**Steel track undercarriage, 10 t payload**

**Who needs it**
- Builders of drill rigs, small pile drivers, crushers and work platforms. They want a finished crawler base under their own machine, not a chassis project.
- We expect to sell 200 a year.

**What it must do**
- Carry a 10,000 kg host over mud, rubble and stones that lift one end of a track.
- Climb and hold a 30° grade at full load, and turn on the spot.
- Travel at 2.5 km/h or more.
- Press on the ground with no more than 80 kPa, averaged over the flat run of the tracks.

**Limits**
- Own mass: 2,000 kg.
- Width 2,500 mm, length 3,500 mm, top of tracks 800 mm.
- Ground clearance: 200 mm over the middle metre.
- Works cost: €15,000.

**What it must fit**
- Host feet: four, each 160 × 280 mm, in one plane. Centres are 1,154 mm apart across and 1,330 mm along. Each rear foot takes one M20 screw, each front foot four M12.
- Host centre mount, at the rear: a row of four M20 screws at 83 mm, level with the feet, and seven M20 on an upright face.
- Host oil: 80 l/min at 25 MPa for each track, with a speed signal and a drain. Connections are G1/2 and G1/4. The host does all the control.
- The host's own hoses pass fore and aft beneath it, in two bundles at the rear and three at the front. Each needs 140 × 70 mm.
- Customers' cranes lift the base without its host, on four-leg slings with 3 m legs and 2 t bow shackles (16 mm pin, 21 mm jaw).

**Service**
- One person resets track tension on site.
- Tracks can be opened without cutting.

**Our shop**
- We machine, weld, cut, form and paint steel. Regular suppliers do castings, gears, tube bending, forgings, rubber and plastic mouldings, stampings, springs, heat treatment, plating and hydraulics.

## Design

**What the ground and the host ask**

The base comes out at about 2.3 t, so 12.3 t stands on the ground, or 120.6 kN.
- Grade: 120.6 × sin 30° = 60.3 kN, plus a tenth of the weight on the slope as rolling resistance (10.4 kN). That is 35.4 kN per track.
- Turning on the spot at friction 0.6: 0.6 × 120.6 × 2.123 / 4 = 38.4 kN m. Over a 1.78 m gauge that is 21.6 kN per track.
- Slewing with one idler against a kerb, at the drives' 50.1 kN a track (decision 4): 50.1 × 1.78 / 2.431 = 37 kN sideways on the idler.
- Balanced on one idler and the opposite sprocket: 60.3 × 2.431 / 2 = 73 kN m of twist between the side frames.

**Track and stance**

1. **Shoes 400 mm wide, flat run 2,123 mm.** This gives 120.6 / (2 × 0.4 × 2.123) = 71 kPa. Shoes of 300 mm would give 95 kPa and miss the target.
2. **Gauge 1,780 mm.** The upper track run stands higher than the host's feet, so the feet must fit between the shoes. They reach 657 mm from the centre and the shoes begin at 690. A gauge of 1,700 would put the shoes at 650, into the feet. The widest gauge allowed, 2,100, would ease turning, which has pull to spare, but add crossbeam and mass.
3. **Pitch 154 mm, 23 sprocket teeth.** A bushing lies in every second gap. As 23 is odd, each gap works only every other turn. With 27 teeth the tracks would reach almost 800 mm high, and the same torque would pull 15 % less.

**Turning oil into pull**

4. **A bought travel drive inside each sprocket.** One central motor would need shafts, brakes and steering clutches. The bought unit holds motor, brake and reducer, and the cost aim rules out making our own.
   - Torque: 62 ml × 25 MPa / 2π × 68.3 × 0.85 = 14.3 kN m. At a pitch radius of 285 mm that is 50 kN, against 35.4 needed.
   - Speed: 2 km/h on 62 ml and 3 km/h on 39 ml.
   - Sprocket, chain and frame are sized for 16.35 kN m, 14 % more than that. On the frame's twelve M16 screws that is 16.35 / 0.125 / 12 = 10.9 kN each. Friction of 0.15 under 100 kN of preload holds 15. The 210 mm spigot takes the chain's pull.
5. **Drive plate finished before welding.** Its seat is faced, bored and drilled on the loose 20 mm plate. The plate is welded in last, bolted to a mandrel in a jig. Boring the whole side frame would be a large set-up on every base.

**Keeping the chain tight and letting stones through**

6. **A recoil spring in line with a grease cylinder.** A screw adjuster alone has no give when a stone enters the sprocket. Driving astern pulls on both runs at the idler, 2 × 50 = 100 kN. The spring is therefore preloaded to 955 N/mm × 111 mm = 106 kN. After 50 mm more it meets a stop at 154 kN, before its coils close.
7. **Cylinder bore 60 mm.** The grease reaches 154 kN / 2,827 mm² = 54 MPa. At 60 MPa the 12.5 mm wall sees 179 MPa of hoop stress. The 75 mm of take-up covers 2 × 75 / 43 = 3.5 mm of wear in each pitch.

**A frame that twists**

8. **Welded boxes of 6 mm S355.** Cast side frames would need large patterns for 400 pieces a year, which the cost aim rules out. Each side beam is a bent channel, open below between its roller strips, except at its ends, so that mud falls out. Diaphragms carry the inner wall of each crossbeam through it.
9. **Closed crossbeams, 242 × 180 mm.** Half the 73 kN m gives 74 MPa of shear in the closed box. An open channel could not carry it. The host's hoses pass through openings of 164 × 84 mm, lined with 8 mm hollow section because the twist has to pass round them. The rear pair is centred 485 mm from the middle. At 505 mm the side frames' end plates would leave 130 mm straight through, 10 mm too little.
10. **Idler fork from two U-shaped 12 mm plates.** No weld crosses the root of the prongs, where they bend most.

**Rolling parts in mud**

11. **Six lower rollers a side, about 10 kN each.** They run on bronze bushes in oil behind metal face seals. The idler is built the same way. The lightly loaded carrier roller takes two 6205 ball bearings.

**Hoses**

12. Each drive has two working lines, a drain and a speed line. They run inside the guard and the side beam to unions on a bracket in the floor tray, where the host connects.

**Lifting**

13. **Four 15 mm eyes on the crossbeams' front faces.** With one leg slack an eye gets at most about half of 22.5 kN. Each is sized for the shackle's 20 kN. The two bows on the side beams only serve to turn a loose side frame over.

**How the pieces are made**
- Frame plates and channels: S355, laser cut, bent where needed. Guide bars and window liners are sawn stock.
- Shoes, links and sprockets: forged 42CrMo4. At 17,200 shoes a year dies pay. Draft is 7° on shoes and 5° on links.
- Idler: cast 42CrMo4, since its hub holds a cored oil room.
- Roller collars and yokes: cast ductile iron with 2° draft.
- Rollers, shafts, pins, bushings, seats and cylinders: turned, with fits ground where they need it.
- Recoil springs: hot coiled, with ground ends. Slide blocks: milled S355.
- Bought: drives, seals, ball bearings, hoses, fittings, screws.

**Assembly**
1. Weld the side frames, drive plates and their gussets last.
2. Set the floor tray between the side frames. Weld the crossbeams with liners, eyes and pads, lower them into place and weld them to the side frames. Paint.
3. Preload each spring in a press between its cylinder and yoke, bolt on the idler, and slide the set in from the front.
4. Bolt on rollers, drives and sprockets, then run the hoses.
5. Press each chain in two lengths, wrap it and drive in the master pins.
6. Pump grease until the chain is taut.

In service, tension is reset with a grease gun through a covered opening in the beam's outer wall. The slimmer master pins drive out to open a chain.

**Check against the brief**

The model does not yet have the stronger crossbeam ends and thicker shoes called for below.
- Payload 10,000 kg: **not yet met**. With a stone under one idler I estimate up to 318 MPa at a window corner, against a yield of 355. Balanced on two opposite corners, the crossbeam ends would yield in spots. That case is rare, but a stone that lifts one end of a track can bring it about under a full host. Before release the crossbeam ends must get thicker plate or gussets, ends and window corners be recalculated to stay below yield in that stance, and the frame be tested; this adds mass.
- Own mass 2,000 kg: **missed**, at 2,298 kg. The two recoil springs are about 125 kg of it, so even without them it would be 2,173 kg. I know no cheap way to save the rest, and need the buyer's answer before release: may the base weigh 2,298 kg, plus what the stronger crossbeams and shoes add?
- Ground pressure: met, 71 kPa of the 80 allowed.
- Climbing 30°: met for pull in low gear, 50 kN against 35.4; grip is to be tested. Holding: to be tested; each brake must hold 30.2 kN × 0.285 m = 8.6 kN m at its sprocket.
- Turning on the spot: met for pull, 50 kN against 21.6. Strength is to be tested: with an idler against a kerb, the fork plates come close to yield. Before release that stress must be recalculated with the idler 75 mm further forward, as on a worn chain, and the plates thickened if it passes 355 MPa.
- Speed: met, 3 km/h in high gear on level ground, where 2.5 is asked.
- Width 2,180, length about 3,110, height about 720 mm: met (limits 2,500, 3,500 and 800).
- Clearance: met, 237 mm over the middle metre against 200. The drive guards, with their screws 546 mm and more from the centre, hang to about 130 mm.
- Host feet, centre mount and oil connections: met in size. The 160 × 280 mm pads stand 1,154 × 1,330 mm apart, with one M20 or four M12; the mount has four M20 at 83 mm and seven on its face; the unions are G1/2 and G1/4. How level the pads lie after welding is to be measured.
- Hose passages: met, 164 × 84 mm at the front and 150 × 84 mm at the rear. The side frames' end plates stand 150 mm behind the rear pair and cover the outer 14 mm, which leaves 164 − 14 = 150 mm straight through. The hoses need 140 × 70.
- Lifting: met for strength; 20 kN puts 67 MPa into an eye's 15 × 77 mm root, and the sling's lean 53 more, against 355. The 20 mm holes and 15 mm plates fit the shackles' pins and jaws. A test lift is to follow. With equal legs the base hangs about 4.5° tail down. Rear legs shortened by about 107 mm level it.
- Tension and opening the tracks: met, by 75 mm of take-up from a grease gun and two master pins in each chain.
- Works cost €15,000: not costed; quotes and shop hours must be added up before release. The bought drives, the plate frame and the drive seats finished loose serve it.
- Other weak spot: the shoe's 6 mm plate may bend on a stone under its edge at roughly 58 kN. Thicker shoes would add to a mass that is already over. But balanced on two corners, one stone can carry 60.3 kN, so the plate must be thickened before release.

design.py (build123d, millimetres) builds the pieces and their assembly, and ends with product, the parts list, where each made piece names the folder of its shop programs. Its other words: bodies: what moves as one, the first standing still; joins: how the copies of a body hold; joints: a tree, each at 0 in the pose drawn; stops: copies that meet at the end of a range; loops: pins that close a linkage; couples: gears, screws, belts and cables; rolls: how it runs on the floor; springs: their two ends; cables: drawn only; order: each copy with the way it comes from, and how far; show: about six seconds of the product at work; along: threaded on before the wire is fixed; carries: the load of its use; yearly: how many are made in a year; spec: the ratings, loads, sizes and flows of such a product; drives: what moves each axis; tools: tool points with their payload. Part 1 of 4:

FILE: design.py
"""Steel track undercarriage, 10 t class: two hydraulic crawler tracks on a welded frame.

x runs across the machine, y from the sprocket axis toward the idlers, z up from the floor.
"Out" sizes are measured from the middle plane of a track, away from the machine's centre.
"""
from functools import cache
from math import acos, atan2, cos, degrees, hypot, pi, radians, sin, sqrt, tan

from build123d import *


# Layout
GAUGE, WHEELBASE, AXLE_Z = 1780, 2431, 355
TRACK_X = GAUGE / 2
SIDES = {"left": -1, "right": 1}
# On a diameter: interference where a shoulder or pin holds too, and where it holds alone; play of a spigot, and of a journal before its bush is pressed in
PRESS, FIRM_PRESS, RUNNING, JOURNAL_PLAY = 0.06, 0.09, 0.06, 0.18
LEAD_IN, BREAK = 1, 0.5  # chamfers at shaft ends and bores, and at narrow shoulders

# Chain link: origin on the bushing's axis, y toward the pin, z toward the rail
PITCH, LINKS = 154, 43
RAIL, FOOT, BOSS_R = 37, 36, 31
LINK_IN, LINK_MID, LINK_OUT, LINK_GAP = 34, 51.5, 71, 1
RAIL_END, RAIL_STEP, RAIL_UNDER, FOOT_END, CRANK_LAP = 10, 38, 23, 25, 5
FORGE_DRAFT, FORGE_STOCK, FORGE_R, EYE_FACE_R = 5, 2.5, 4, 42
PIN_D, PIN_L, BUSHING_D, BUSHING_BORE, BUSHING_L = 26, 148, 41, 26.3, 109
MASTER_PRESS, DIMPLE_D, MASTER_BUSHING_L = 0.07, 8, 104
JOINT_SEAL_BORE, JOINT_SEAL_D, JOINT_SEAL_ROOM, JOINT_SEAL_T, JOINT_FLOAT = 32, 42, 5, 5.8, 0.4
JOINT_SEAL_BACK, THRUST_FACE = BUSHING_L / 2 + JOINT_SEAL_ROOM, (BUSHING_L + JOINT_FLOAT) / 2
NUT_SEAT, NUT_WINDOW, NUT_WINDOW_H, NUT_WINDOW_R = 20, 32, 38, 5.5
SHOE_BOLT, SHOE_BOLT_PITCH, SHOE_BOLT_L, SHOE_HOLE = 14, 1.5, 40, 14.5
SHOE_HEAD_FLATS, SHOE_HEAD_H, SHOE_HEAD_DOME = 22, 11, 5
BOLT_BOSS_W, BOLT_BOSS_L, BOLT_BOSS_TOP = 35, 32, -22
BOLT_ROWS = [(46, PITCH / 2 - 25), (61, PITCH / 2 + 25)]  # half the spacing across, place along the link
BOLT_BOSSES = [(-1, BOLT_ROWS[0], BOLT_BOSS_L), (-1, BOLT_ROWS[1], 1.5 * BOLT_BOSS_L), (1, BOLT_ROWS[1], BOLT_BOSS_L)]  # side, bolt, length
SHOE_BOLTS = [(s * x, y) for s in (-1, 1) for x, y in BOLT_ROWS]

# Shoe
SHOE_W, SHOE_T, SHOE_TAIL, SHOE_DRAFT = 400, 6, 8, 7
GROUSER_H, GROUSER_STEP, GROUSER_ROOT, GROUSER_TIP, GROUSER_R = 20, 60, 11.5, 9, 2
LIP_TOP = [(143, -36), (157, -27.5), (171, -24)]
LIP_UNDER = [(170, -29.5), (159, -33.5), (146, -42)]
NOTCH_X, NOTCH_W, NOTCH_Y, NOTCH_R = 52, 48, 143.5, 8
MUD_SLOTS, MUD_SLOT_W = (53, 80), 21
PIN_Z = FOOT + SHOE_T + GROUSER_H

# Sprocket: a bushing lies in every second gap
TEETH, TOOTH_W, TOOTH_TIP_W, TOOTH_TIP, FLANK_ANGLE, TOOTH_DRAFT = 23, 40, 32, 10, 32, 3.5
GAP_PLAY, GAP_SLACK = 0.1, 2  # on the root's radius, and along the chain for mud and a worn pitch
PITCH_R = PITCH / 2 / sin(2 * pi / TEETH)
SPROCKET_RIM_R, SPROCKET_WEB, SPROCKET_HUB_R, SPROCKET_HUB_T = 253, 10, 172, 20
PHASE = {"left": 12, "right": 7}  # degrees from the bottom to the first seated bushing
CAST_DRAFT, CAST_STOCK = 2, 2.5
CLAMP_HOLE = 6  # holes in sprocket, idler and drive plate, by which they are held on the mill
SPROCKET_CLAMPS, IDLER_CLAMPS, PLATE_CLAMPS = (PolarLocations(r, 6).local_locations for r in (205, 170, 185))

# Travel drive, to the mounting sizes of the 7 to 9 t class
FRAME_SPIGOT, FRAME_PCD, HUB_SPIGOT, HUB_PCD, FLANGE_SPAN, DRIVE_BOLTS = 210, 250, 265, 300, 80, 12
DRIVE_BOLT, DRIVE_HOLE, FLANGE_T = 16, 17.5, 25
HUB_FACE = -SPROCKET_HUB_T / 2
FRAME_FACE = HUB_FACE - FLANGE_SPAN
FRAME_FLANGE_R, HUB_FLANGE_R, HUB_R, HUB_END, DRIVE_COVER_T = 142, 165, 130, 150, 20
CASE_R, CASE_END, MOTOR_R, MOTOR_FLOOR, SPINDLE_R, SPINDLE_END = 95, -190, 72, -20, 85, 34
HUB_BEARING_R, HUB_BEARING_W, HUB_BEARING_AT = 107.5, 22, (-50, 8)
MOTOR_SHAFT_R, BARREL_R, BARREL_FACE, PISTONS, PISTON_CIRCLE_R, SWASH_ANGLE, BRAKE_AT = 15, 52, -105, 9, 35, 18, -150
FIRST_GEARS, SECOND_GEARS = (1.75, 12, 60), (2.5, 18, 34)  # module, and teeth of sun and planet; the rings have 132 and 86
(FIRST_SUN_R, FIRST_PLANET_R), (SECOND_SUN_R, SECOND_PLANET_R) = ([module * z / 2 for z in teeth] for module, *teeth in (FIRST_GEARS, SECOND_GEARS))
FIRST_ORBIT, SECOND_ORBIT = FIRST_SUN_R + FIRST_PLANET_R, SECOND_SUN_R + SECOND_PLANET_R
FIRST_RING_R, SECOND_RING_R = FIRST_ORBIT + FIRST_PLANET_R, SECOND_ORBIT + SECOND_PLANET_R
FIRST_STAGE, SECOND_STAGE, FIRST_POST_R, SECOND_POST_R, MESH_GAP = (116, 140), (36, 90), 14, 22, 0.2
RATIO = (1 + FIRST_RING_R / FIRST_SUN_R) * (1 + SECOND_RING_R / SECOND_SUN_R) - 1
DISPLACEMENT, PRESSURE, EFFICIENCY = 62, 25, 0.85  # ml a turn, MPa, motor and reducer together
DRIVE_TORQUE = round(DISPLACEMENT * PRESSURE / (2 * pi) * RATIO * EFFICIENCY, -2)  # 14,300 N m, or 50 kN on the chain
TORQUE = 16350
PORT_FACE, PORT_OUT, VALVE_END = 75, -245, -275
G_HALF, G_QUARTER = 21, 13.2  # ISO 228 G1/2 and G1/4 ports

# Side frame
BEAM_W, BEAM_T, BEAM_R, BEAM_TOP, BEAM_FOOT, BEAM_REAR, BEAM_FRONT = 330, 6, 18, 478, 205, 360, 2045
BEAM_X = TRACK_X - BEAM_W / 2
STRIP_IN, STRIP_W, STRIP_T, STRIP_RELIEF = 105, 65, 15, (160, 35)
REAR_T, FRONT_T, REAR_TOP, FRONT_TOP, END_HALF, END_R = 15, 10, 505, 500, 172, 8
REAR_WINDOW, REAR_WINDOW_AT, FRONT_ARCH = (200, 190, 50), (30, 352), 215
TUNNEL_D, TUNNEL_TOP_W = 2 * (BEAM_TOP - BEAM_T - AXLE_Z), 110  # the tensioner's way through the beam
DIAPHRAGM_T, DIAPHRAGM_FOOT, BELLY_L, BELLY_T, RIB_OUT, RIB_T, RIB_L = 8, 195, 198, 4, -102, 6, 160
BULKHEAD_Y, BULKHEAD_T, BULKHEAD_ARCH = 1265, 15, 265
BACK_RIB_Z, BACK_RIB_T, BACK_RIB_DEPTH, BACK_RIB_END, BACK_RIB_FLAT = 34, 8, 105, 45, 70
FORK_T, FORK_HALF, FORK_IN, FORK_TIP_IN, FORK_ROOT, FORK_R, NOSE_T, NOSE_L = 12, 170, 74, 112, 57, 50, 6, 505
GUIDE_W, GUIDE_T, GUIDE_GAP, GUIDE_WEB_T = 45, 10, 61, 3
GUSSET_T, GUSSET_TOE, NECK_GUSSET, WING_GUSSET, KNEE = 8, 10, (100, 150), (165, 150), (60, 100)  # legs
DRIVE_PLATE_T, DRIVE_PLATE_RIM, DRIVE_SEAT_T, DRIVE_SEAT_R = 20, 6, 18.5, FRAME_FLANGE_R + 4
GUARD_R, GUARD_T, GUARD_X, GUARD_NECK = 220, 6, 553, 132
GUARD_END = BEAM_REAR - REAR_T
GUARD_W = TRACK_X + FRAME_FACE - DRIVE_SEAT_T - GUARD_X
COVER_T, COVER_GAP, COVER_SCREW, LUG_W, LUG_REACH, LUG_T, LUG_RUN = 2, 2, 10, 32, 24, 12, 110
GREASE_Y, GREASE_HOLE, GREASE_COVER, GREASE_SCREWS = 1360, (100, 80), (170, 110, 3), 140
BOW_Y, BOW_OUT, BOW_W, BOW_T, BOW_R, BOW_TOP, BOW_LEG, BOW_ANGLE = 930, 105, 60, 15, 20, 150, 80, 60

# Crossbeams, pads and tray
CROSS_Y, CROSS_D, CROSS_T, CROSS_R, CROSS_FOOT, CROSS_TOP = (510, 1840), 180, 6, 12, 305, 547
CROSS_END, CAP_T, CAP_SLOPE, CAP_FOOT = 662, 6, 30, 4
CLOSING_T = 6
FIT_UP, CROSS_DRAIN_D, CROSS_DRAIN_X = 1, 10, 680  # gap at a weld between bent or rolled pieces; drains in the lower flange
LINER_W, LINER_H, LINER_T, LINER_R, WINDOW_Z = 180, 100, 8, 20, 428  # hollow section to EN 10219
WINDOWS = ((-485, 485), (-420, 0, 420))
LIFT_X, LIFT_REACH, LIFT_R, LIFT_T, LIFT_HOLE = 460, 50, 28, 15, 20  # eyes for 2 t bow shackles to EN 13889, pin 16, jaw 21
PAD_X, PAD_W, PAD_L, PAD_T, PAD_SETBACK, HOST_BOLT = 577, 160, 280, 20, 10, 20
REAR_PAD_HOLES = [(0, -76)]
FRONT_PAD_HOLES = [(-55, -70), (-55, 30), (-25, 115), (25, 115)]
FACE_PLATE, FACE_PLATE_Z = (376, 240, 20), 413
FACE_HOLES = [(s * 138, z) for s in (-1, 1) for z in (98, 12, -98)] + [(0, -98)]
TOP_PLATE, TOP_PLATE_Y, TOP_HOLE_STEP, TOP_HOLE_Y = (372, 145, 20), 572, 83, -42
CENTRE_PAD = (65, 95, 12)
FLOOR_Z, FLOOR_T, TRAY_W, TRAY_H = 240, 2.5, 1280, 88
FLOOR_DRAIN_D, FLOOR_DRAIN_X, FLOOR_DRAIN_Y = 30, 350, 1585
FLOOR_RELIEF, FLOOR_RELIEF_R = (60, 100), 40

# Hoses: outside diameter, port, and place in the row, which stands upright at the drive and lies flat in the tray
HOSES = [(22, G_HALF, -20), (22, G_HALF, 20), (14, G_QUARTER, -54), (14, G_QUARTER, 54)]
HOSE_SLOT, HOSE_SLOT_R, HOSE_SLOT_X, HOSE_SLOT_Y, GROMMET_T = (160, 38), 15, 753, 1040, 2.5
BRACKET_X, BRACKET_Y, HOSE_X, HOSE_Z, HOSE_BRACKET, FITTING_L = 590, 1055, 810, 272, (160, 64, 6), 32

# Floating face seal, toric type, and its housing: entry chamfer, retaining lip and ramp
SEAL_GAP, SEAL_DEPTH, SEAL_ROOM, SEAL_ENTRY, SEAL_LIP, SEAL_LIP_L, SEAL_LAND, SEAL_RAMP = 2, 11, 9, 0.8, 0.4, 1.5, 1, 10
SEAL_FACE_W, SEAL_FACE_T, SEAL_RING_L, SEAL_BACK_T, SEAL_CONE, SEAL_CORD, SEAL_CORD_AT, SEAL_SQUEEZE = 7, 2.5, 10.5, 1.8, 15, 7, 6.5, 0.2

# Bushes and shafts of rollers and idlers
END_FLOAT, BUSH_FLANGE_T, BUSH_FLANGE_W, BUSH_L, BOSS_PLAY = 0.5, 4, 4.5, 50, 3
PLUG_D, PLUG_PITCH, PLUG_L, OIL_HOLE_D, OIL_FLAT, OIL_FLAT_W, OIL_GROOVE_R = 14, 1.5, 10, 4, 1, 16, 4
OIL_BORE = PLUG_D - PLUG_PITCH
O_RING_CORD, O_GROOVE_DEPTH, O_GROOVE_W, O_RING_OUT = 3, 2.5, 4, 104
DOWEL_D, DOWEL_L, DOWEL_OUT, DOWEL_SET, NOTCH_PLAY = 8, 50, 120, 1, 0.5  # the spring pin's axis lies DOWEL_SET inside the stub's surface

# Lower roller
ROLLER_R, ROLLER_FLANGE_R, ROLLER_WAIST_R, ROLLER_HALF, TREAD_IN, TREAD_OUT = 56, 67, 42, 87, 31, 74
ROLLER_Y = [445 + 305 * k for k in range(6)]
ROLLER_Z = PIN_Z + RAIL + ROLLER_R
ROLLER_SHAFT, ROLLER_STUB, ROLLER_SHAFT_END, ROLLER_BUSH_D, ROLLER_SEAL_AT = 40, 35, 138, 48, 75
OIL_ROOM_D, OIL_ROOM_HALF, WAIST_SPIGOT_D, WAIST_SPIGOT_L, WELD_GROOVE = 66, 16, 72, 4, 4
NOSE_D, COLLAR_STEP, COLLAR_R, EAR_T, EAR_HALF, EAR_SEAT_D, ROLLER_BOLT, ROLLER_BOLT_Y, ROLLER_BOLT_OUT = 88, 102, 30, 20, 68, 26, 14, 52, 121
COLLAR_TOP = BEAM_FOOT - STRIP_T - ROLLER_Z

# Carrier roller
CARRIER_Y, CARRIER_Z, CARRIER_R, CARRIER_RIB_R, CARRIER_RIB_HALF, CARRIER_HALF = 1265, 571, 48, 57, 24, 75  # the rib clears the bushings by 7.5
POST_OUT, POST_T, POST_BASE, POST_R = -141, 40, 148, 38
POST_BORE, POST_SPIGOT_L, POST_SCREW, POST_RECESS_D, POST_RECESS_DEPTH = 30, 15, 16, 40, 12
CARRIER_COLLAR_D, CARRIER_SEAL_AT = 88, CARRIER_HALF + SEAL_GAP / 2
CARRIER_SEAT_D, CARRIER_FLANGE_D, CARRIER_FLANGE_T, CARRIER_SHOULDER_D, CARRIER_SCREW = 35, 44, 10, 32, 10
CARRIER_CAP_D, CARRIER_CAP_T, CARRIER_CAP_AT = 55, 13, 56
CAP_LEAD_L = 3  # lead-ins to ISO 3601-2 for the cap's O-ring, at the bore's mouth and behind the circlip's groove
CIRCLIP_GROOVE_D, CIRCLIP_GROOVE_W, CIRCLIP_T = 58, 2.15, 2  # DIN 472 for a bore of 55
BEARING_BORE, BEARING_D, BEARING_W, BEARING_AT = 25, 52, 15, (-60, 30)  # 6205
BEARING_SEAT = BEARING_D - 0.02  # N7, for the turning outer ring

# Idler and tensioner
IDLER_R, IDLER_RIB_R, IDLER_RIB_HALF, IDLER_HALF, IDLER_RIM, IDLER_HUB_R = 233, 242, 25, 66, 12, 52  # the rib clears the bushings by 7.5
IDLER_WEB_ROOT, IDLER_WEB_MID, IDLER_WEB_MID_R, IDLER_WEB, IDLER_ROOT_R, IDLER_RIM_FILLET = 27, 15, 120, 8, 15, 10
IDLER_SHAFT, IDLER_STUB, IDLER_SHAFT_END, IDLER_BUSH_D, IDLER_ROOM_D, IDLER_ROOM_HALF = 50, 45, 135, 58, 92, 11
IDLER_SEAL_AT = IDLER_HALF + SEAL_GAP / 2
BLOCK_HALF, BLOCK_REAR, BLOCK_FRONT, BLOCK_PLAY = 48, 75, 50, 1
BLOCK_IN, BLOCK_OUT = IDLER_HALF + SEAL_GAP, 140
BLOCK_STEP = BEAM_W / 2 - NOSE_T - GUIDE_W - BLOCK_PLAY
YOKE_Y, YOKE_BAR_T, YOKE_BAR_HALF, YOKE_ARM_OUT, YOKE_ARM_W, YOKE_ARM_HALF, YOKE_FOOT_T, YOKE_BOLT_Z = 2045, 35, 40, 88, 32, 14, 22, 30
YOKE_SEAT_HALF, YOKE_STOCK, YOKE_NUT_SEAT_D, YOKE_HEAD_SEAT_D = 52, 3.5, 50, 25
YOKE_L = WHEELBASE - BLOCK_REAR - YOKE_Y
SPRING_D, SPRING_WIRE, SPRING_COILS, SPRING_FITTED, SPRING_FREE = 225, 45, 7.5, 560, 671
SEAT_D, SEAT_T, SEAT_PILOT_D, SEAT_PILOT_L, SEAT_SPIGOT_D, SEAT_SPIGOT_L = 200, 16, 132, 14, 44, 12
REAR_SEAT_T, REAR_PILOT_L, SEAT_TAB_W, SEAT_PLAY = 18, 17, 100, 2
SLACKEN, TAKE_UP, RECOIL = 35, 75, 50  # the adjuster's stroke back and forward from a new chain's place, and the spring's
CYLINDER_D, CYLINDER_NECK_D, CYLINDER_FLOOR, CYLINDER_NECK_L, CYLINDER_COLLAR_D, CYLINDER_COLLAR_L = 85, 60, 25, 50, 100, 25
PISTON_D, PISTON_HEAD_L, ROD_D, PISTON_STUD, PISTON_DOWEL, PISTON_DOWEL_L, PISTON_DOWEL_AT = 60, 45, 50, 20, 6, 20, 17
GLAND_THREAD, GLAND_PITCH, GLAND_L, GLAND_D, GLAND_T, SPANNER_HOLE, SPANNER_SPAN = 70, 2, 20, 85, 10, 6, 73
TIE_D, TIE_PITCH, TIE_STOP_D, TIE_IN, TIE_OUT, THREAD_RELIEF = 27, 2, 40, 40, 40, 4
SPRING_Y = YOKE_Y - SEAT_T - SPRING_FITTED
CYLINDER_Y = SPRING_Y - REAR_SEAT_T - CYLINDER_COLLAR_L
PISTON_IN = GLAND_L + TAKE_UP + PISTON_HEAD_L
CYLINDER_DEPTH = PISTON_IN + SLACKEN
CYLINDER_L = CYLINDER_DEPTH + CYLINDER_FLOOR + CYLINDER_NECK_L
PISTON_L, PISTON_STUD_L = CYLINDER_Y + PISTON_IN - BULKHEAD_Y, BULKHEAD_T + 23
TIE_Y = CYLINDER_Y + CYLINDER_L - TIE_IN
TIE_STOP, TIE_L = YOKE_Y - SEAT_T - SEAT_PILOT_L - RECOIL - TIE_Y, YOKE_Y + YOKE_BAR_T + TIE_OUT - TIE_Y
CUP_BORE, CUP_L, BACKUP_T, CUP_GROOVE_W, CUP_BACK, GUIDE_RING_T, GUIDE_RING_W, GUIDE_RING_BACK, WIPER_D, WIPER_W, RING_SLIT = 50, 8, 1.5, 10.5, 30, 1.5, 10, 15, 60, 7, 0.3

BOTTOM = (Align.CENTER, Align.CENTER, Align.MIN)
TOP = (Align.CENTER, Align.CENTER, Align.MAX)


def turned(profile):
    """The half section of a round piece about z, from (radius, z) corners."""
    with BuildSketch(Plane.XZ) as section:
        Polygon(*profile, align=None)
    return section.sketch


def ring_profile(bore, outside, z0, z1):
    return [(bore / 2, z0), (outside / 2, z0), (outside / 2, z1), (bore / 2, z1)]


def lead_in(d, z, way=1):
    """The chamfer at the mouth of a bore on the z axis, which opens toward way."""
    return turned([(0, z), (d / 2 + LEAD_IN, z), (d / 2, z - way * LEAD_IN), (0, z - way * LEAD_IN)])


def both_ways(half):
    """A profile that is symmetric about z = 0, from its upper half."""
    return half + [(r, -z) for r, z in reversed(half) if z]


# ---------------------------------------------------------------- track

def shoe_section():
    under = -FOOT - SHOE_T
    corners = [(SHOE_TAIL, -FOOT), *LIP_TOP, *LIP_UNDER]
    for y in (PITCH / 2 + GROUSER_STEP, PITCH / 2, PITCH / 2 - GROUSER_STEP):
        corners += [(y + GROUSER_ROOT / 2, under), (y + GROUSER_TIP / 2, -PIN_Z), (y - GROUSER_TIP / 2, -PIN_Z), (y - GROUSER_ROOT / 2, under)]
    with BuildSketch(Plane.YZ) as section:
        Polygon(*corners[:-1], align=None)
        fillet([v for v in section.vertices() if v.Y < under + 0.01 and v.X < PITCH / 2 + GROUSER_STEP + GROUSER_ROOT / 2 - 0.01], GROUSER_R)
    return section.sketch


@cache
def shoe_forging():
    lip_z = LIP_TOP[-1][1]
    lean = (PIN_Z + lip_z) * tan(radians(SHOE_DRAFT))
    with BuildPart() as shoe:
        extrude(shoe_section(), amount=SHOE_W / 2 + lean, both=True)
        with BuildSketch(Plane.XZ):
            Polygon((-SHOE_W / 2 - 1, lip_z + 1), (SHOE_W / 2 + 1, lip_z + 1), (SHOE_W / 2 + 1 - lean, -PIN_Z - 1), (lean - SHOE_W / 2 - 1, -PIN_Z - 1), align=None)
        extrude(amount=2 * PITCH, both=True, mode=Mode.INTERSECT)
        with BuildSketch(Plane.XY.offset(lip_z + 1)):  # notches that clear the links' eyes
            with Locations((-NOTCH_X, NOTCH_Y + 3 + NOTCH_W / 2), (NOTCH_X, NOTCH_Y + 3 + NOTCH_W / 2)):
                RectangleRounded(NOTCH_W, NOTCH_W, NOTCH_R)
        extrude(amount=-(FOOT + SHOE_T + lip_z + 1), taper=-SHOE_DRAFT, mode=Mode.SUBTRACT)
        with BuildSketch(Plane.XY.offset(-FOOT)):  # mud slots
            for length, (_, y) in zip(MUD_SLOTS, BOLT_ROWS):
                with Locations((0, y)):
                    SlotOverall(length, MUD_SLOT_W)
        extrude(amount=-SHOE_T, taper=-SHOE_DRAFT, mode=Mode.SUBTRACT)
    return shoe.part


def make_shoe():
    with BuildPart() as shoe:
        add(shoe_forging())
        with Locations(*[(x, y, -FOOT) for x, y in SHOE_BOLTS]):
            Hole(SHOE_HOLE / 2)
    return shoe.part


def link_half(pin_end):
    """Outline at the parting of the link's inner half (bushing eye) or outer half (pin eye), with stock on rail and foot."""
    top, bottom, crank = RAIL + FORGE_STOCK, -FOOT - FORGE_STOCK, PITCH / 2 + CRANK_LAP
    eye = [(-BOSS_R * cos(radians(a)), BOSS_R * sin(radians(a))) for a in (30, -20, -70)]
    ledge = [(PITCH - RAIL_STEP, bottom), (PITCH - RAIL_STEP, FORGE_STOCK - NUT_SEAT), (crank, FORGE_STOCK - NUT_SEAT)] if pin_end else [(crank, bottom)]
    corners = [(FOOT_END, bottom), *ledge, (crank, RAIL_UNDER), (PITCH - RAIL_STEP, RAIL_UNDER), (PITCH - RAIL_STEP, top), (-RAIL_END, top)]
    eye, corners = ([(PITCH - y, z) if pin_end else (y, z) for y, z in points] for points in (eye, corners))
    with BuildSketch(Plane.YZ.offset(LINK_MID)) as half:
        with BuildLine():
            ThreePointArc(*eye)
            Polyline(eye[2], *corners, eye[0])
        make_face()
        fillet([v for v in half.vertices() if any(hypot(v.X - y, v.Y - z) < 0.01 for y, z in corners[1:-1])], FORGE_R)
    return half.sketch


@cache
def link_forging():
    with BuildPart() as link:
        extrude(link_half(False), amount=LINK_MID - LINK_IN, dir=(-1, 0, 0), taper=FORGE_DRAFT)
        extrude(link_half(True), amount=LINK_OUT - LINK_MID, dir=(1, 0, 0), taper=FORGE_DRAFT)
        for way, (x, y), length in BOLT_BOSSES:
            with BuildSketch(Plane.YZ.offset(LINK_MID)):
                with Locations((y + BOLT_BOSS_L / 2, BOLT_BOSS_TOP)):
                    Rectangle(length, FOOT + BOLT_BOSS_TOP + FORGE_STOCK + 1, align=Align.MAX)
            extrude(amount=BOLT_BOSS_W / 2 + way * (x - LINK_MID), dir=(way, 0, 0), taper=FORGE_DRAFT)
    return link.part


@cache
def make_right_link():
    """The next bushing enters its counterbore by 2, shields the seal there, and thrusts on the collar inside the seal: 77 MPa at 20 kN."""
    with BuildPart() as link:
        add(link_forging())
        split(bisect_by=Plane.XY.offset(RAIL), keep=Keep.BOTTOM)
        split(bisect_by=Plane.XY.offset(-FOOT), keep=Keep.TOP)
        with BuildSketch(Plane.YZ):
            Circle(BUSHING_D / 2)
            with Locations((PITCH, 0)):
                Circle(PIN_D / 2)
            with Locations(*[(y, NUT_WINDOW_H / 2 - NUT_SEAT) for _, y in BOLT_ROWS]):
                RectangleRounded(NUT_WINDOW, NUT_WINDOW_H, NUT_WINDOW_R)
        extrude(amount=LINK_OUT, mode=Mode.SUBTRACT)
        with Locations(Plane.YZ.offset(LINK_MID) * Location((PITCH, 0))):
            Cylinder(EYE_FACE_R, LINK_GAP, align=BOTTOM, mode=Mode.SUBTRACT)
            Cylinder(JOINT_SEAL_D / 2, THRUST_FACE - LINK_MID, align=BOTTOM, mode=Mode.SUBTRACT)
        with BuildSketch(Plane.YZ.offset(THRUST_FACE)):  # the seal's groove
            with Locations((PITCH, 0)):
                Circle(JOINT_SEAL_D / 2)
                Circle(JOINT_SEAL_BORE / 2, mode=Mode.SUBTRACT)
        extrude(amount=JOINT_SEAL_BACK - THRUST_FACE, mode=Mode.SUBTRACT)
        with Locations(*[(x, y, -FOOT) for x, y in BOLT_ROWS]):
            Cylinder(SHOE_HOLE / 2, FOOT - NUT_SEAT, align=BOTTOM, mode=Mode.SUBTRACT)
    return link.part


def make_left_link():
    with BuildPart() as link:
        add(make_right_link())
        mirror(about=Plane.YZ, mode=Mode.REPLACE)
    return link.part


def make_track_pin(press=FIRM_PRESS):
    with BuildPart() as pin:
        Cylinder((PIN_D + press) / 2, PIN_L)
        chamfer(pin.edges().filter_by(GeomType.CIRCLE), LEAD_IN)
    return pin.part


def make_master_pin():
    """Slimmer than the others so that it can be driven out; a dimple marks it."""
    with BuildPart() as pin:
        add(make_track_pin(MASTER_PRESS))
        with Locations((0, 0, PIN_L / 2)):
            Cone(0, DIMPLE_D / 2, DIMPLE_D / 2, align=TOP, mode=Mode.SUBTRACT)
    return pin.part


def make_track_bushing(length=BUSHING_L):
    """Its bore and the seals' grooves are packed with molybdenum disulphide grease as the chain is pressed."""
    with BuildPart() as bushing:
        Cylinder((BUSHING_D + FIRM_PRESS) / 2, length)
        chamfer(bushing.edges().filter_by(GeomType.CIRCLE), LEAD_IN)
        Hole(BUSHING_BORE / 2)
    return bushing.part


def make_master_bushing():
    """Short enough to drop between the outer links."""
    return make_track_bushing(MASTER_BUSHING_L)


MASTER_RING_T = (BUSHING_L - MASTER_BUSHING_L) / 2


def make_master_ring():
    """Lies in a counterbore at a master joint, in the place of the bushing's end."""
    return plain_ring(BUSHING_BORE, BUSHING_D, 0, MASTER_RING_T)


def gap_flank(stock=0.0):
    """Root, middle and end of one root arc, and the flank's far end, from the pitch point of a gap that opens toward +x."""
    r, flank, reach = BUSHING_D / 2 + GAP_PLAY - stock, radians(FLANK_ANGLE), 3 * TOOTH_TIP
    arc = [(-r * cos(a), GAP_SLACK / 2 + r * sin(a)) for a in (0, pi / 4 - flank / 2, pi / 2 - flank)]
    return arc + [(arc[2][0] + reach * cos(flank), arc[2][1] + reach * sin(flank))]


def tooth_gaps(stock=0.0):
    root, middle, start, end = gap_flank(stock)
    with BuildSketch() as gap:
        with BuildLine():
            ThreePointArc(root, middle, start)
            Polyline(start, end, (end[0], 0), (root[0], 0), root)
        make_face()
        mirror(about=Plane.XZ)
    with BuildSketch() as gaps:
        with PolarLocations(PITCH_R, TEETH):
            add(gap.sketch)
    return gaps.sketch


def sprocket_recess(hub_face):
    """The dished room on one side of the web, between the hub ring and the rim."""
    return [(0, hub_face), (SPROCKET_HUB_R, hub_face), (SPROCKET_HUB_R + 8, SPROCKET_WEB / 2), (SPROCKET_RIM_R - 12, SPROCKET_WEB / 2),
            (SPROCKET_RIM_R, TOOTH_W / 2), (0, TOOTH_W / 2)]


SPROCKET_TIP_R = PITCH_R + TOOTH_TIP
TOOTH_SIDE = [(SPROCKET_RIM_R + 4, TOOTH_W / 2), (SPROCKET_TIP_R - TOOTH_TIP_W / 2 * tan(radians(TOOTH_DRAFT)), TOOTH_TIP_W / 2)]


def make_sprocket():
    """The teeth narrow to lead in between the links. The tips keep the forging's draft; the gaps are cut square, so that a bushing bears across the whole tooth."""
    with BuildPart() as sprocket:
        revolve(turned(both_ways(sprocket_recess(SPROCKET_HUB_T / 2)[:-1] + TOOTH_SIDE + [(SPROCKET_TIP_R, 0)])), Axis.Z)
        extrude(tooth_gaps(), amount=TOOTH_W, both=True, mode=Mode.SUBTRACT)
        Hole(HUB_SPIGOT / 2)
        for s in (1, -1):
            revolve(lead_in(HUB_SPIGOT, s * SPROCKET_HUB_T / 2, s), Axis.Z, mode=Mode.SUBTRACT)
        with PolarLocations(HUB_PCD / 2, DRIVE_BOLTS):
            Hole(DRIVE_HOLE / 2)
        with Locations(*SPROCKET_CLAMPS):
            Hole(CLAMP_HOLE / 2)
    return sprocket.part


# ---------------------------------------------------------------- rollers and idler

def thrust_d(seat):
    """Across a bush's flange, and across the boss of collar or slide block that it runs on."""
    return seat + 2 * BUSH_FLANGE_W


def seal_bore(seat):
    return thrust_d(seat) + BOSS_PLAY


def seal_housing(seat, faces, way=1):
    """From the mouth to the floor of a housing that opens toward way; the seal's lapped faces meet at z = faces."""
    r, back = seal_bore(seat) / 2 + SEAL_ROOM, SEAL_LIP_L + SEAL_LAND
    corners = [(r - SEAL_LIP + SEAL_ENTRY, 0), (r - SEAL_LIP, SEAL_ENTRY), (r - SEAL_LIP, SEAL_LIP_L), (r, SEAL_LIP_L), (r, back), (r - (SEAL_DEPTH - back) * tan(radians(SEAL_RAMP)), SEAL_DEPTH)]
    return [(x, faces - way * (SEAL_GAP / 2 + depth)) for x, depth in corners]


def shell_mouth(seat, faces):
    """The seal's housing in a roller or idler, its floor, on which the bush's flange lies, and the lead-in of the bush's seat."""
    housing = seal_housing(seat, faces)
    floor = housing[-1][1]
    return housing + [(seat / 2 + LEAD_IN, floor), (seat / 2, floor - LEAD_IN)]


def thrust_face(faces):
    return faces - SEAL_GAP / 2 - SEAL_DEPTH + BUSH_FLANGE_T + END_FLOAT / 2


ROLLER_FLOOR, IDLER_FLOOR = (faces - SEAL_GAP / 2 - SEAL_DEPTH for faces in (ROLLER_SEAL_AT, IDLER_SEAL_AT))
ROLLER_OUTSIDE = [(ROLLER_WAIST_R - WELD_GROOVE, 0), (ROLLER_WAIST_R, WELD_GROOVE), (ROLLER_WAIST_R, TREAD_IN - 9), (ROLLER_R, TREAD_IN), (ROLLER_R, TREAD_OUT),
                  (ROLLER_FLANGE_R, TREAD_OUT + 4), (ROLLER_FLANGE_R, ROLLER_HALF - 2), (ROLLER_FLANGE_R - 2, ROLLER_HALF)]
ROLLER_MOUTH = [(NOSE_D / 2 + 1, ROLLER_HALF), (NOSE_D / 2 + 1, ROLLER_SEAL_AT - SEAL_GAP / 2), *shell_mouth(ROLLER_BUSH_D, ROLLER_SEAL_AT)]
ROLLER_OIL_ROOM = [(ROLLER_BUSH_D / 2, OIL_ROOM_HALF), (OIL_ROOM_D / 2, OIL_ROOM_HALF)]
WAIST_SOCKET = [(OIL_ROOM_D / 2, WAIST_SPIGOT_L + BREAK), (WAIST_SPIGOT_D / 2, WAIST_SPIGOT_L + BREAK), (WAIST_SPIGOT_D / 2, BREAK), (WAIST_SPIGOT_D / 2 + BREAK, 0)]
WAIST_SPIGOT_R = (WAIST_SPIGOT_D - RUNNING) / 2
WAIST_SPIGOT = [(OIL_ROOM_D / 2, -WAIST_SPIGOT_L), (WAIST_SPIGOT_R - BREAK, -WAIST_SPIGOT_L), (WAIST_SPIGOT_R, BREAK - WAIST_SPIGOT_L), (WAIST_SPIGOT_R, 0)]


def half_shell(waist):
    """The halves are spigoted and welded waist to waist; the shell is then hardened, and its bush seats and both floors are ground."""
    with BuildPart() as half:
        revolve(turned(ROLLER_OUTSIDE + ROLLER_MOUTH + ROLLER_OIL_ROOM + waist), Axis.Z)
    return half.part


def make_roller_half():
    return half_shell(WAIST_SOCKET)


def make_roller_spigot_half():
    return half_shell(WAIST_SPIGOT)


def bush_outside(seat):
    r = (seat + FIRM_PRESS) / 2
    return [(seat / 2 + BUSH_FLANGE_W, -BUSH_FLANGE_T), (seat / 2 + BUSH_FLANGE_W, 0), (r, 0), (r, BUSH_L - BUSH_FLANGE_T - LEAD_IN), (r - LEAD_IN, BUSH_L - BUSH_FLANGE_T)]


def flanged_bush(bore, seat):
    """Side thrust comes on the flange and presses the bush into its seat."""
    with BuildPart() as bush:
        revolve(turned(bush_outside(seat) + [(bore / 2 + LEAD_IN, BUSH_L - BUSH_FLANGE_T), (bore / 2, BUSH_L - BUSH_FLANGE_T - LEAD_IN), (bore / 2, LEAD_IN - BUSH_FLANGE_T), (bore / 2 + LEAD_IN, -BUSH_FLANGE_T)]), Axis.Z)
    return bush.part


def make_roller_bush():
    return flanged_bush(ROLLER_SHAFT, ROLLER_BUSH_D)


def make_idler_bush():
    return flanged_bush(IDLER_SHAFT, IDLER_BUSH_D)


def axle_outside(journal, stub, shoulder, end):
    """Toward one end: the journal, the shoulder that sets the end float, and the stub that slips into its support."""
    j, s = (journal - JOURNAL_PLAY) / 2, (stub - RUNNING) / 2
    return [(j, shoulder - BREAK), (j - BREAK, shoulder), (s, shoulder), (s, end - LEAD_IN), (s - LEAD_IN, end)]


# Journal, stub, bush seat, and the places of the seal's faces, the shaft's shoulder and its end
ROLLER_AXLE = (ROLLER_SHAFT, ROLLER_STUB, ROLLER_BUSH_D, ROLLER_SEAL_AT, ROLLER_HALF, ROLLER_SHAFT_END)
IDLER_AXLE = (IDLER_SHAFT, IDLER_STUB, IDLER_BUSH_D, IDLER_SEAL_AT, BLOCK_IN + SEAL_DEPTH, IDLER_SHAFT_END)
ROLLER_NOTCHES, IDLER_NOTCHES = [(1, 1), (-1, -1)], [(1, 1), (1, -1)]  # the ways along x and z of the notches for the spring pins


def oil_way(end):
    """Plug thread and oil gallery, from a shaft's end to the cross hole that opens into the oil room."""
    r = OIL_BORE / 2
    return [(PLUG_D / 2, end), (PLUG_D / 2, end - PLUG_L - 4), (r, end - PLUG_L - 4), (r, -OIL_HOLE_D / 2), (0, -OIL_HOLE_D / 2 - r * tan(radians(20)))]


def axle(sizes, notches):
    """A flat along its unloaded top leads the oil through both bushes to the thrust faces and the seals."""
    journal, stub, _, faces, shoulder, end = sizes
    outside = axle_outside(journal, stub, shoulder, end)
    with BuildPart() as shaft:
        revolve(turned([(0, -end), *[(r, -z) for r, z in reversed(outside)], *outside, *oil_way(end)]), Axis.Z)
        for z in (-O_RING_OUT, O_RING_OUT):
            revolve(turned(ring_profile(stub - 2 * O_GROOVE_DEPTH, journal, z - O_GROOVE_W / 2, z + O_GROOVE_W / 2)), Axis.Z, mode=Mode.SUBTRACT)
        with BuildSketch(Plane.ZX.offset(journal / 2 - OIL_FLAT)):
            SlotOverall(2 * faces, OIL_FLAT_W)
        extrude(amount=OIL_FLAT, mode=Mode.SUBTRACT)
        with Locations(Plane.XZ):
            Hole(OIL_HOLE_D / 2)
        with BuildSketch(Plane.XZ):
            with Locations(*[(u * (stub / 2 - DOWEL_SET - NOTCH_PLAY + DOWEL_D / 2), w * DOWEL_OUT) for u, w in notches]):
                SlotCenterToCenter(DOWEL_D, DOWEL_D)
        extrude(amount=stub, both=True, mode=Mode.SUBTRACT)
    return shaft.part


def make_roller_shaft():
    return axle(ROLLER_AXLE, ROLLER_NOTCHES)


def make_idler_shaft():
    return axle(IDLER_AXLE, IDLER_NOTCHES)


def support_hollow(sizes):
    """What is cut from a collar or slide block: the seal's housing round the thrust boss, the boss's oil grooves, the shaft's seat and the pin's hole."""
    journal, stub, seat, faces, shoulder, end = sizes
    housing, face, boss = seal_housing(seat, faces, -1), thrust_face(faces), thrust_d(seat) / 2
    with BuildPart() as hollow:
        revolve(turned([(0, 0), (housing[0][0], 0), *housing, (boss, housing[-1][1]), (boss, face + BREAK), (boss - BREAK, face), (journal / 2 + BREAK, face), (journal / 2, face + BREAK),
                        (journal / 2, shoulder), (stub / 2 + BREAK, shoulder), (stub / 2, shoulder + BREAK), (stub / 2, 2 * end), (0, 2 * end)]), Axis.Z)
        with Locations(Plane.XZ):
            with Locations((0, face + OIL_FLAT - OIL_GROOVE_R)):
                Cylinder(OIL_GROOVE_R, 2 * boss + 2)
            with Locations((stub / 2 - DOWEL_SET, DOWEL_OUT)):
                Cylinder(DOWEL_D / 2, 2 * DOWEL_L)
    return hollow.part


def collar_outline(stock=0.0):
    """The collar's ears and hub, seen along the shaft, with the mounting face toward +y."""
    with BuildSketch(Plane.XY.offset(COLLAR_STEP)) as outline:
        Circle(COLLAR_R)
        with Locations((0, COLLAR_TOP - EAR_T / 2)):
            RectangleRounded(2 * EAR_HALF, EAR_T + 2 * stock, FORGE_R)
        with Locations((0, COLLAR_TOP / 2 - EAR_T / 4)):
            Rectangle(2 * COLLAR_R, COLLAR_TOP - EAR_T / 2)
    return outline.sketch


def make_roller_collar():
    """A slip fit on the shaft, sealed by an O-ring and kept by a spring pin, so that it settles flat on its strip."""
    with BuildPart() as collar:
        extrude(collar_outline(CAST_STOCK), amount=ROLLER_SHAFT_END - COLLAR_STEP, taper=CAST_DRAFT)
        with Locations((0, 0, COLLAR_STEP)):
            Cylinder(NOSE_D / 2, COLLAR_STEP - ROLLER_SEAL_AT - SEAL_GAP / 2, align=TOP)
            Cylinder(thrust_d(ROLLER_BUSH_D) / 2 + 1, COLLAR_STEP - ROLLER_FLOOR, align=TOP)
        with Locations((0, COLLAR_TOP + EAR_T / 2, COLLAR_STEP - 1)):
            Box(3 * EAR_HALF, EAR_T, EAR_HALF, align=BOTTOM, mode=Mode.SUBTRACT)  # mounting face
        add(support_hollow(ROLLER_AXLE), mode=Mode.SUBTRACT)
        with Locations(Plane.XZ.offset(EAR_T - COLLAR_TOP)), Locations(*[(s * ROLLER_BOLT_Y, ROLLER_BOLT_OUT) for s in (-1, 1)]):
            Hole((ROLLER_BOLT + 1.5) / 2)
            Cylinder(EAR_SEAT_D / 2, EAR_T, align=BOTTOM, mode=Mode.SUBTRACT)  # seats for the bolt heads
    return collar.part


CARRIER_OUTSIDE = [(CARRIER_RIB_R, CARRIER_RIB_HALF - 6), (CARRIER_R, CARRIER_RIB_HALF + 4), (CARRIER_R, CARRIER_HALF - 3), (CARRIER_R - 3, CARRIER_HALF)]
CARRIER_WAIST_D = BEARING_D - 6
POST_FACE = POST_OUT + POST_T
POST_SPIGOT_R, POST_SPIGOT_END = (POST_BORE - RUNNING) / 2, POST_FACE - POST_SPIGOT_L
SHELL_HOUSING, COLLAR_HOUSING = (seal_housing(ROLLER_BUSH_D, -CARRIER_SEAL_AT, way) for way in (-1, 1))
SHELL_FLOOR, COLLAR_FLOOR, CIRCLIP_AT = SHELL_HOUSING[-1][1], COLLAR_HOUSING[-1][1], CARRIER_CAP_AT + CARRIER_CAP_T
CARRIER_SEAT_R, CARRIER_END = (CARRIER_SEAT_D + PRESS) / 2, BEARING_AT[1] + BEARING_W - 0.5
CARRIER_POST_END = [(POST_SPIGOT_R - LEAD_IN, POST_SPIGOT_END), (POST_SPIGOT_R, POST_SPIGOT_END + LEAD_IN), (POST_SPIGOT_R, POST_FACE + LEAD_IN), (CARRIER_SEAT_R - LEAD_IN, POST_FACE + LEAD_IN),
                    (CARRIER_SEAT_R, POST_FACE + 2 * LEAD_IN), (CARRIER_SEAT_R, COLLAR_FLOOR), (CARRIER_FLANGE_D / 2, COLLAR_FLOOR)]
CARRIER_FREE_END = [(CARRIER_FLANGE_D / 2, COLLAR_FLOOR + CARRIER_FLANGE_T), (CARRIER_SHOULDER_D / 2, SHELL_FLOOR), (CARRIER_SHOULDER_D / 2, BEARING_AT[0]),
                    (BEARING_BORE / 2, BEARING_AT[0]), (BEARING_BORE / 2, CARRIER_END - LEAD_IN), (BEARING_BORE / 2 - LEAD_IN, CARRIER_END)]
CARRIER_TAP_L, CARRIER_DRILL_L, POST_TAP_L, POST_DRILL_L = 22, 28, 26, 30
SHELL_SEAL_END = [(BEARING_SEAT / 2 + LEAD_IN, SHELL_FLOOR), (BEARING_SEAT / 2, SHELL_FLOOR + LEAD_IN), (BEARING_SEAT / 2, BEARING_AT[0] + BEARING_W), (CARRIER_WAIST_D / 2, BEARING_AT[0] + BEARING_W)]
SHELL_CAP_END = [(CARRIER_CAP_D / 2 + LEAD_IN, CARRIER_HALF), (CARRIER_CAP_D / 2, CARRIER_HALF - CAP_LEAD_L), (CARRIER_CAP_D / 2, CARRIER_CAP_AT), (BEARING_SEAT / 2 + BREAK, CARRIER_CAP_AT),
                 (BEARING_SEAT / 2, CARRIER_CAP_AT - BREAK), (BEARING_SEAT / 2, BEARING_AT[1]), (CARRIER_WAIST_D / 2, BEARING_AT[1])]
GROOVE_LEAD_IN = [(CARRIER_CAP_D / 2 + LEAD_IN, CIRCLIP_AT), (CARRIER_CAP_D / 2, CIRCLIP_AT - CAP_LEAD_L)]

def make_carrier_shell():
    """Its bearings run in 60 ml of oil, between a lower roller's face seal and the cap."""
    with BuildPart() as shell:
        revolve(turned(both_ways(CARRIER_OUTSIDE + [(0, CARRIER_HALF)])), Axis.Z)
        revolve(turned([(0, -CARRIER_HALF), *SHELL_HOUSING, *SHELL_SEAL_END, *SHELL_CAP_END[::-1], (0, CARRIER_HALF)]), Axis.Z, mode=Mode.SUBTRACT)
        revolve(turned(ring_profile(0, CIRCLIP_GROOVE_D, CIRCLIP_AT, CIRCLIP_AT + CIRCLIP_GROOVE_W)), Axis.Z, mode=Mode.SUBTRACT)
        revolve(turned([(0, CIRCLIP_AT), *GROOVE_LEAD_IN, (0, CIRCLIP_AT - CAP_LEAD_L)]), Axis.Z, mode=Mode.SUBTRACT)
    return shell.part


COLLAR_BORE = [(CARRIER_SEAT_D / 2 + LEAD_IN, COLLAR_FLOOR), (CARRIER_SEAT_D / 2, COLLAR_FLOOR - LEAD_IN), (CARRIER_SEAT_D / 2, POST_FACE)]
COLLAR_RIM = [(CARRIER_COLLAR_D / 2 - LEAD_IN, POST_FACE), (CARRIER_COLLAR_D / 2, POST_FACE + LEAD_IN), (CARRIER_COLLAR_D / 2, COLLAR_HOUSING[0][1])]


def make_carrier_collar():
    """Holds the fixed half of the face seal; it is pressed onto the shaft with sealant."""
    with BuildPart() as collar:
        revolve(turned(COLLAR_HOUSING + COLLAR_BORE + COLLAR_RIM), Axis.Z)
    return collar.part


def blind_thread(d, core, end, tap, drill, way=1):
    """A tapped blind hole in the end of a round piece, down to the drill's point."""
    return [(d / 2, end), (d / 2, end - way * tap), (core / 2, end - way * tap), (core / 2, end - way * drill), (0, end - way * (drill + core / 2 * tan(radians(20))))]


def make_carrier_shaft():
    """A screw through the post draws its flange onto the collar, and the collar onto the post's face."""
    with BuildPart() as shaft:
        revolve(turned([*blind_thread(POST_SCREW, 14, POST_SPIGOT_END, POST_TAP_L, POST_DRILL_L, -1)[::-1], *CARRIER_POST_END, *CARRIER_FREE_END,
                        *blind_thread(CARRIER_SCREW, 8.5, CARRIER_END, CARRIER_TAP_L, CARRIER_DRILL_L)]), Axis.Z)
    return shaft.part


SPACER_BORE, SPACER_L = 26, BEARING_AT[1] - BEARING_AT[0] - BEARING_W


def make_carrier_spacer():
    with BuildPart() as spacer:
        Cylinder(CARRIER_SHOULDER_D / 2, SPACER_L, align=BOTTOM)
        Hole(SPACER_BORE / 2)
    return spacer.part


CAP_R, CAP_GROOVE = (CARRIER_CAP_D - RUNNING) / 2, (CARRIER_CAP_D - 2 * O_GROOVE_DEPTH, (CARRIER_CAP_T - O_GROOVE_W) / 2, (CARRIER_CAP_T + O_GROOVE_W) / 2)  # root, from, to


def make_carrier_cap():
    """Sealed by an O-ring and kept by a circlip; the oil plug's thread takes a puller too."""
    root, start, end = CAP_GROOVE
    with BuildPart() as cap:
        Cylinder(CAP_R, CARRIER_CAP_T, align=BOTTOM)
        chamfer(cap.edges().sort_by(Axis.Z)[0], BREAK)
        revolve(turned(ring_profile(root, CARRIER_CAP_D, start, end)), Axis.Z, mode=Mode.SUBTRACT)
        Hole(PLUG_D / 2)
    return cap.part


IDLER_RIM_IN, IDLER_RIB_EDGE = IDLER_R - IDLER_RIM, 2
IDLER_DISH = [(IDLER_HUB_R, IDLER_HALF), (IDLER_HUB_R + 2, IDLER_WEB_ROOT / 2), (IDLER_WEB_MID_R, IDLER_WEB_MID / 2), (IDLER_RIM_IN - 2, IDLER_WEB / 2), (IDLER_RIM_IN, IDLER_HALF)]
IDLER_TREAD = [(IDLER_R, IDLER_HALF), (IDLER_R, IDLER_RIB_HALF), (IDLER_RIB_R - IDLER_RIB_EDGE, IDLER_RIB_HALF), (IDLER_RIB_R, IDLER_RIB_HALF - IDLER_RIB_EDGE)]
IDLER_ROOM = [(IDLER_BUSH_D / 2, IDLER_ROOM_HALF), (IDLER_ROOM_D / 2 - 5, IDLER_ROOM_HALF), (IDLER_ROOM_D / 2 - 0.5, IDLER_ROOM_HALF - 5), (IDLER_ROOM_D / 2, 0)]


def idler_section(half):
    """The wheel's section from its upper half, with the web blended into hub and rim."""
    with BuildSketch(Plane.XZ) as section:
        Polygon(*both_ways(half), align=None)
        for (r, z), radius in ((IDLER_DISH[1], IDLER_ROOT_R), (IDLER_DISH[2], IDLER_R), (IDLER_DISH[3], IDLER_RIM_FILLET)):
            fillet([v for v in section.vertices() if hypot(v.X - r, abs(v.Y) - z) < 0.01], radius)
    return section.sketch


def make_idler():
    """A steel casting, quenched and tempered; the cored room in its hub and the shaft's gallery hold 110 ml of oil.
    It is too large for the lathe, so its treads are milled, and ground true with the bore after hardening"""
    bore = (shell_mouth(IDLER_BUSH_D, IDLER_SEAL_AT) + IDLER_ROOM)[::-1]
    with BuildPart() as idler:
        revolve(idler_section(bore + IDLER_DISH + IDLER_TREAD), Axis.Z)
        with Locations(*IDLER_CLAMPS):
            Hole(CLAMP_HOLE / 2)
    return idler.part


TONGUE_HALF = GUIDE_GAP / 2 - BLOCK_PLAY
YOKE_BOLT, YOKE_TAP_L, YOKE_DRILL_L = 14, 24, 30


def make_slide_block():
    """x toward the front, z out along the idler's shaft; the tongue runs between the nose's guide bars."""
    middle = (BLOCK_FRONT - BLOCK_REAR) / 2
    with BuildPart() as block:
        with Locations((middle, 0, BLOCK_IN)):
            Box(BLOCK_FRONT + BLOCK_REAR, 2 * BLOCK_HALF, BLOCK_STEP - BLOCK_IN, align=BOTTOM)
            Box(BLOCK_FRONT + BLOCK_REAR, 2 * TONGUE_HALF, BLOCK_OUT - BLOCK_IN, align=BOTTOM)
        with Locations((0, 0, BLOCK_IN)):
            Cylinder(thrust_d(IDLER_BUSH_D) / 2 + 1, BLOCK_IN - IDLER_FLOOR, align=TOP)
        add(support_hollow(IDLER_AXLE), mode=Mode.SUBTRACT)
        with Locations(Plane.YZ.offset(-BLOCK_REAR)), Locations(*[(s * YOKE_BOLT_Z, YOKE_ARM_OUT) for s in (-1, 1)]):
            Cylinder(YOKE_BOLT / 2, YOKE_TAP_L, align=BOTTOM, mode=Mode.SUBTRACT)
            Cylinder((YOKE_BOLT - 2) / 2, YOKE_DRILL_L, align=BOTTOM, mode=Mode.SUBTRACT)
    return block.part


def yoke_casting(stock=YOKE_STOCK):
    """A fork in the xy plane, drafted from its parting at z = 0, with stock on its back, its feet and the nut's seat."""
    outer, inner = YOKE_ARM_OUT + YOKE_ARM_W / 2, YOKE_ARM_OUT - YOKE_ARM_W / 2
    with BuildSketch() as fork:
        with Locations((0, -stock)):  # the whole back bears on the spring's seat
            Rectangle(2 * outer, YOKE_L, align=(Align.CENTER, Align.MIN))
        fillet(fork.vertices().group_by(Axis.Y)[0], 12)
        with Locations((0, YOKE_BAR_T + stock + YOKE_L / 2)):
            RectangleRounded(2 * inner, YOKE_L, 20, mode=Mode.SUBTRACT)
    with BuildSketch() as bar:
        with Locations((0, YOKE_BAR_T / 2)):
            RectangleRounded(2 * YOKE_SEAT_HALF, YOKE_BAR_T + 2 * stock, 8)
    with BuildSketch() as feet:
        with Locations(*[(s * YOKE_ARM_OUT, YOKE_L - YOKE_FOOT_T / 2) for s in (-1, 1)]):
            RectangleRounded(YOKE_ARM_W + 4, YOKE_FOOT_T + 2 * stock, FORGE_R)
    with BuildPart() as yoke:
        for outline, half in ((fork, YOKE_ARM_HALF), (bar, YOKE_BAR_HALF), (feet, BLOCK_HALF)):
            for way in (1, -1):
                extrude(outline.sketch, amount=half, dir=(0, 0, way), taper=CAST_DRAFT)
    return yoke.part


def make_yoke():
    with BuildPart() as yoke:
        add(yoke_casting())
        split(bisect_by=Plane.XZ, keep=Keep.BOTTOM)
        split(bisect_by=Plane.XZ.offset(-YOKE_L), keep=Keep.TOP)
        with Locations(Plane.ZX):
            Hole((TIE_D + 1) / 2, 2 * YOKE_BAR_T)
            Cylinder(SEAT_SPIGOT_D / 2, SEAT_SPIGOT_L + 1, align=BOTTOM, mode=Mode.SUBTRACT)
            Cone(SEAT_SPIGOT_D / 2 + LEAD_IN, SEAT_SPIGOT_D / 2, LEAD_IN, align=BOTTOM, mode=Mode.SUBTRACT)
        with Locations(Plane.ZX.offset(YOKE_BAR_T)):
            Cylinder(YOKE_NUT_SEAT_D / 2, 2 * YOKE_STOCK, align=BOTTOM, mode=Mode.SUBTRACT)
        with Locations(Plane.ZX.offset(YOKE_L - YOKE_FOOT_T)), GridLocations(2 * YOKE_BOLT_Z, 2 * YOKE_ARM_OUT, 2, 2):
            Cylinder((YOKE_BOLT + 1.5) / 2, YOKE_FOOT_T, align=BOTTOM, mode=Mode.SUBTRACT)
            Cylinder(YOKE_HEAD_SEAT_D / 2, 2 * YOKE_STOCK, align=TOP, mode=Mode.SUBTRACT)
    return yoke.part


# ---------------------------------------------------------------- tensioner

FRONT_SEAT = [(SEAT_PILOT_D / 2 - LEAD_IN, -SEAT_T - SEAT_PILOT_L), (SEAT_PILOT_D / 2, -SEAT_T - SEAT_PILOT_L + LEAD_IN), (SEAT_PILOT_D / 2, -SEAT_T), (SEAT_D / 2, -SEAT_T),
              (SEAT_D / 2, 0), ((SEAT_SPIGOT_D + PRESS) / 2, 0), ((SEAT_SPIGOT_D + PRESS) / 2, SEAT_SPIGOT_L - LEAD_IN),
              ((SEAT_SPIGOT_D + PRESS) / 2 - LEAD_IN, SEAT_SPIGOT_L)]
SEAT_BORE, REAR_SEAT_BORE = TIE_D + 0.25, CYLINDER_D + 0.5
SEAT_MOUTH = [(SEAT_BORE / 2, FRONT_SEAT[0][1] + LEAD_IN), (SEAT_BORE / 2 + LEAD_IN, FRONT_SEAT[0][1])]


def make_front_seat():
    with BuildPart() as seat:
        revolve(turned(FRONT_SEAT + [(SEAT_BORE / 2, FRONT_SEAT[-1][1]), *SEAT_MOUTH]), Axis.Z)
    return seat.part


def rear_seat_outline():
    """Its flat top runs under the beam's roof and keeps the cylinder from turning."""
    with BuildSketch() as outline:
        Circle(SEAT_D / 2)
        Rectangle(SEAT_TAB_W, TUNNEL_D / 2 - SEAT_PLAY, align=(Align.CENTER, Align.MIN))
    return outline.sketch


def make_rear_seat():
    with BuildPart() as seat:
        extrude(rear_seat_outline(), amount=REAR_SEAT_T)
        Cylinder(SEAT_PILOT_D / 2, REAR_SEAT_T + REAR_PILOT_L, align=BOTTOM)
        chamfer(seat.edges().sort_by(Axis.Z)[-1], LEAD_IN)
        Hole(REAR_SEAT_BORE / 2)
    return seat.part


def make_recoil_spring():
    """Hot-coiled silicon-chrome spring steel of 1,850 MPa, peened and preset.
    955 N/mm: 106 kN as fitted, over twice the drive's pull, and 154 kN on the stop, which keeps it from going solid"""
    with BuildPart() as spring:
        Cylinder(SPRING_D / 2, SPRING_FITTED, align=BOTTOM)
        Hole(SPRING_D / 2 - SPRING_WIRE)
    return spring.part


CYLINDER_OUTSIDE = [(CYLINDER_COLLAR_D / 2 - LEAD_IN, 0), (CYLINDER_COLLAR_D / 2, LEAD_IN), (CYLINDER_COLLAR_D / 2, CYLINDER_COLLAR_L), (CYLINDER_D / 2, CYLINDER_COLLAR_L),
                    (CYLINDER_D / 2, CYLINDER_DEPTH + CYLINDER_FLOOR), (CYLINDER_NECK_D / 2, CYLINDER_DEPTH + CYLINDER_FLOOR + (CYLINDER_D - CYLINDER_NECK_D) / 2),
                    (CYLINDER_NECK_D / 2, CYLINDER_L - LEAD_IN), (CYLINDER_NECK_D / 2 - LEAD_IN, CYLINDER_L)]
GLAND_CORE_R, GLAND_TAP_L, BORE_START, BORE_LEAD_IN = (GLAND_THREAD - GLAND_PITCH) / 2, GLAND_L + 2, GLAND_L + 6, 4
CYLINDER_BORE = [(PISTON_D / 2, CYLINDER_DEPTH), (PISTON_D / 2, BORE_START + BORE_LEAD_IN), (PISTON_D / 2 + 1.5, BORE_START), (GLAND_CORE_R, BORE_START), (GLAND_CORE_R, GLAND_TAP_L),
                 (GLAND_THREAD / 2, GLAND_TAP_L), (GLAND_THREAD / 2, 0)]
TIE_THREAD_L, TIE_TAP_L, TIE_DRILL_L, PISTON_PLAY = 48, 45, 52, 0.2


def make_grease_cylinder():
    """Its mouth takes the gland's thread, and its neck the tie rod's."""
    with BuildPart() as cylinder:
        revolve(turned(CYLINDER_OUTSIDE + blind_thread(TIE_D, TIE_D - TIE_PITCH, CYLINDER_L, TIE_TAP_L, TIE_DRILL_L) + [(0, CYLINDER_DEPTH)] + CYLINDER_BORE), Axis.Z)
    return cylinder.part


GLAND_NOSE = [(GLAND_THREAD / 2 - GLAND_PITCH, GLAND_L), (GLAND_THREAD / 2, GLAND_L - GLAND_PITCH), (GLAND_THREAD / 2, 0), (GLAND_D / 2, 0), (GLAND_D / 2, -GLAND_T)]
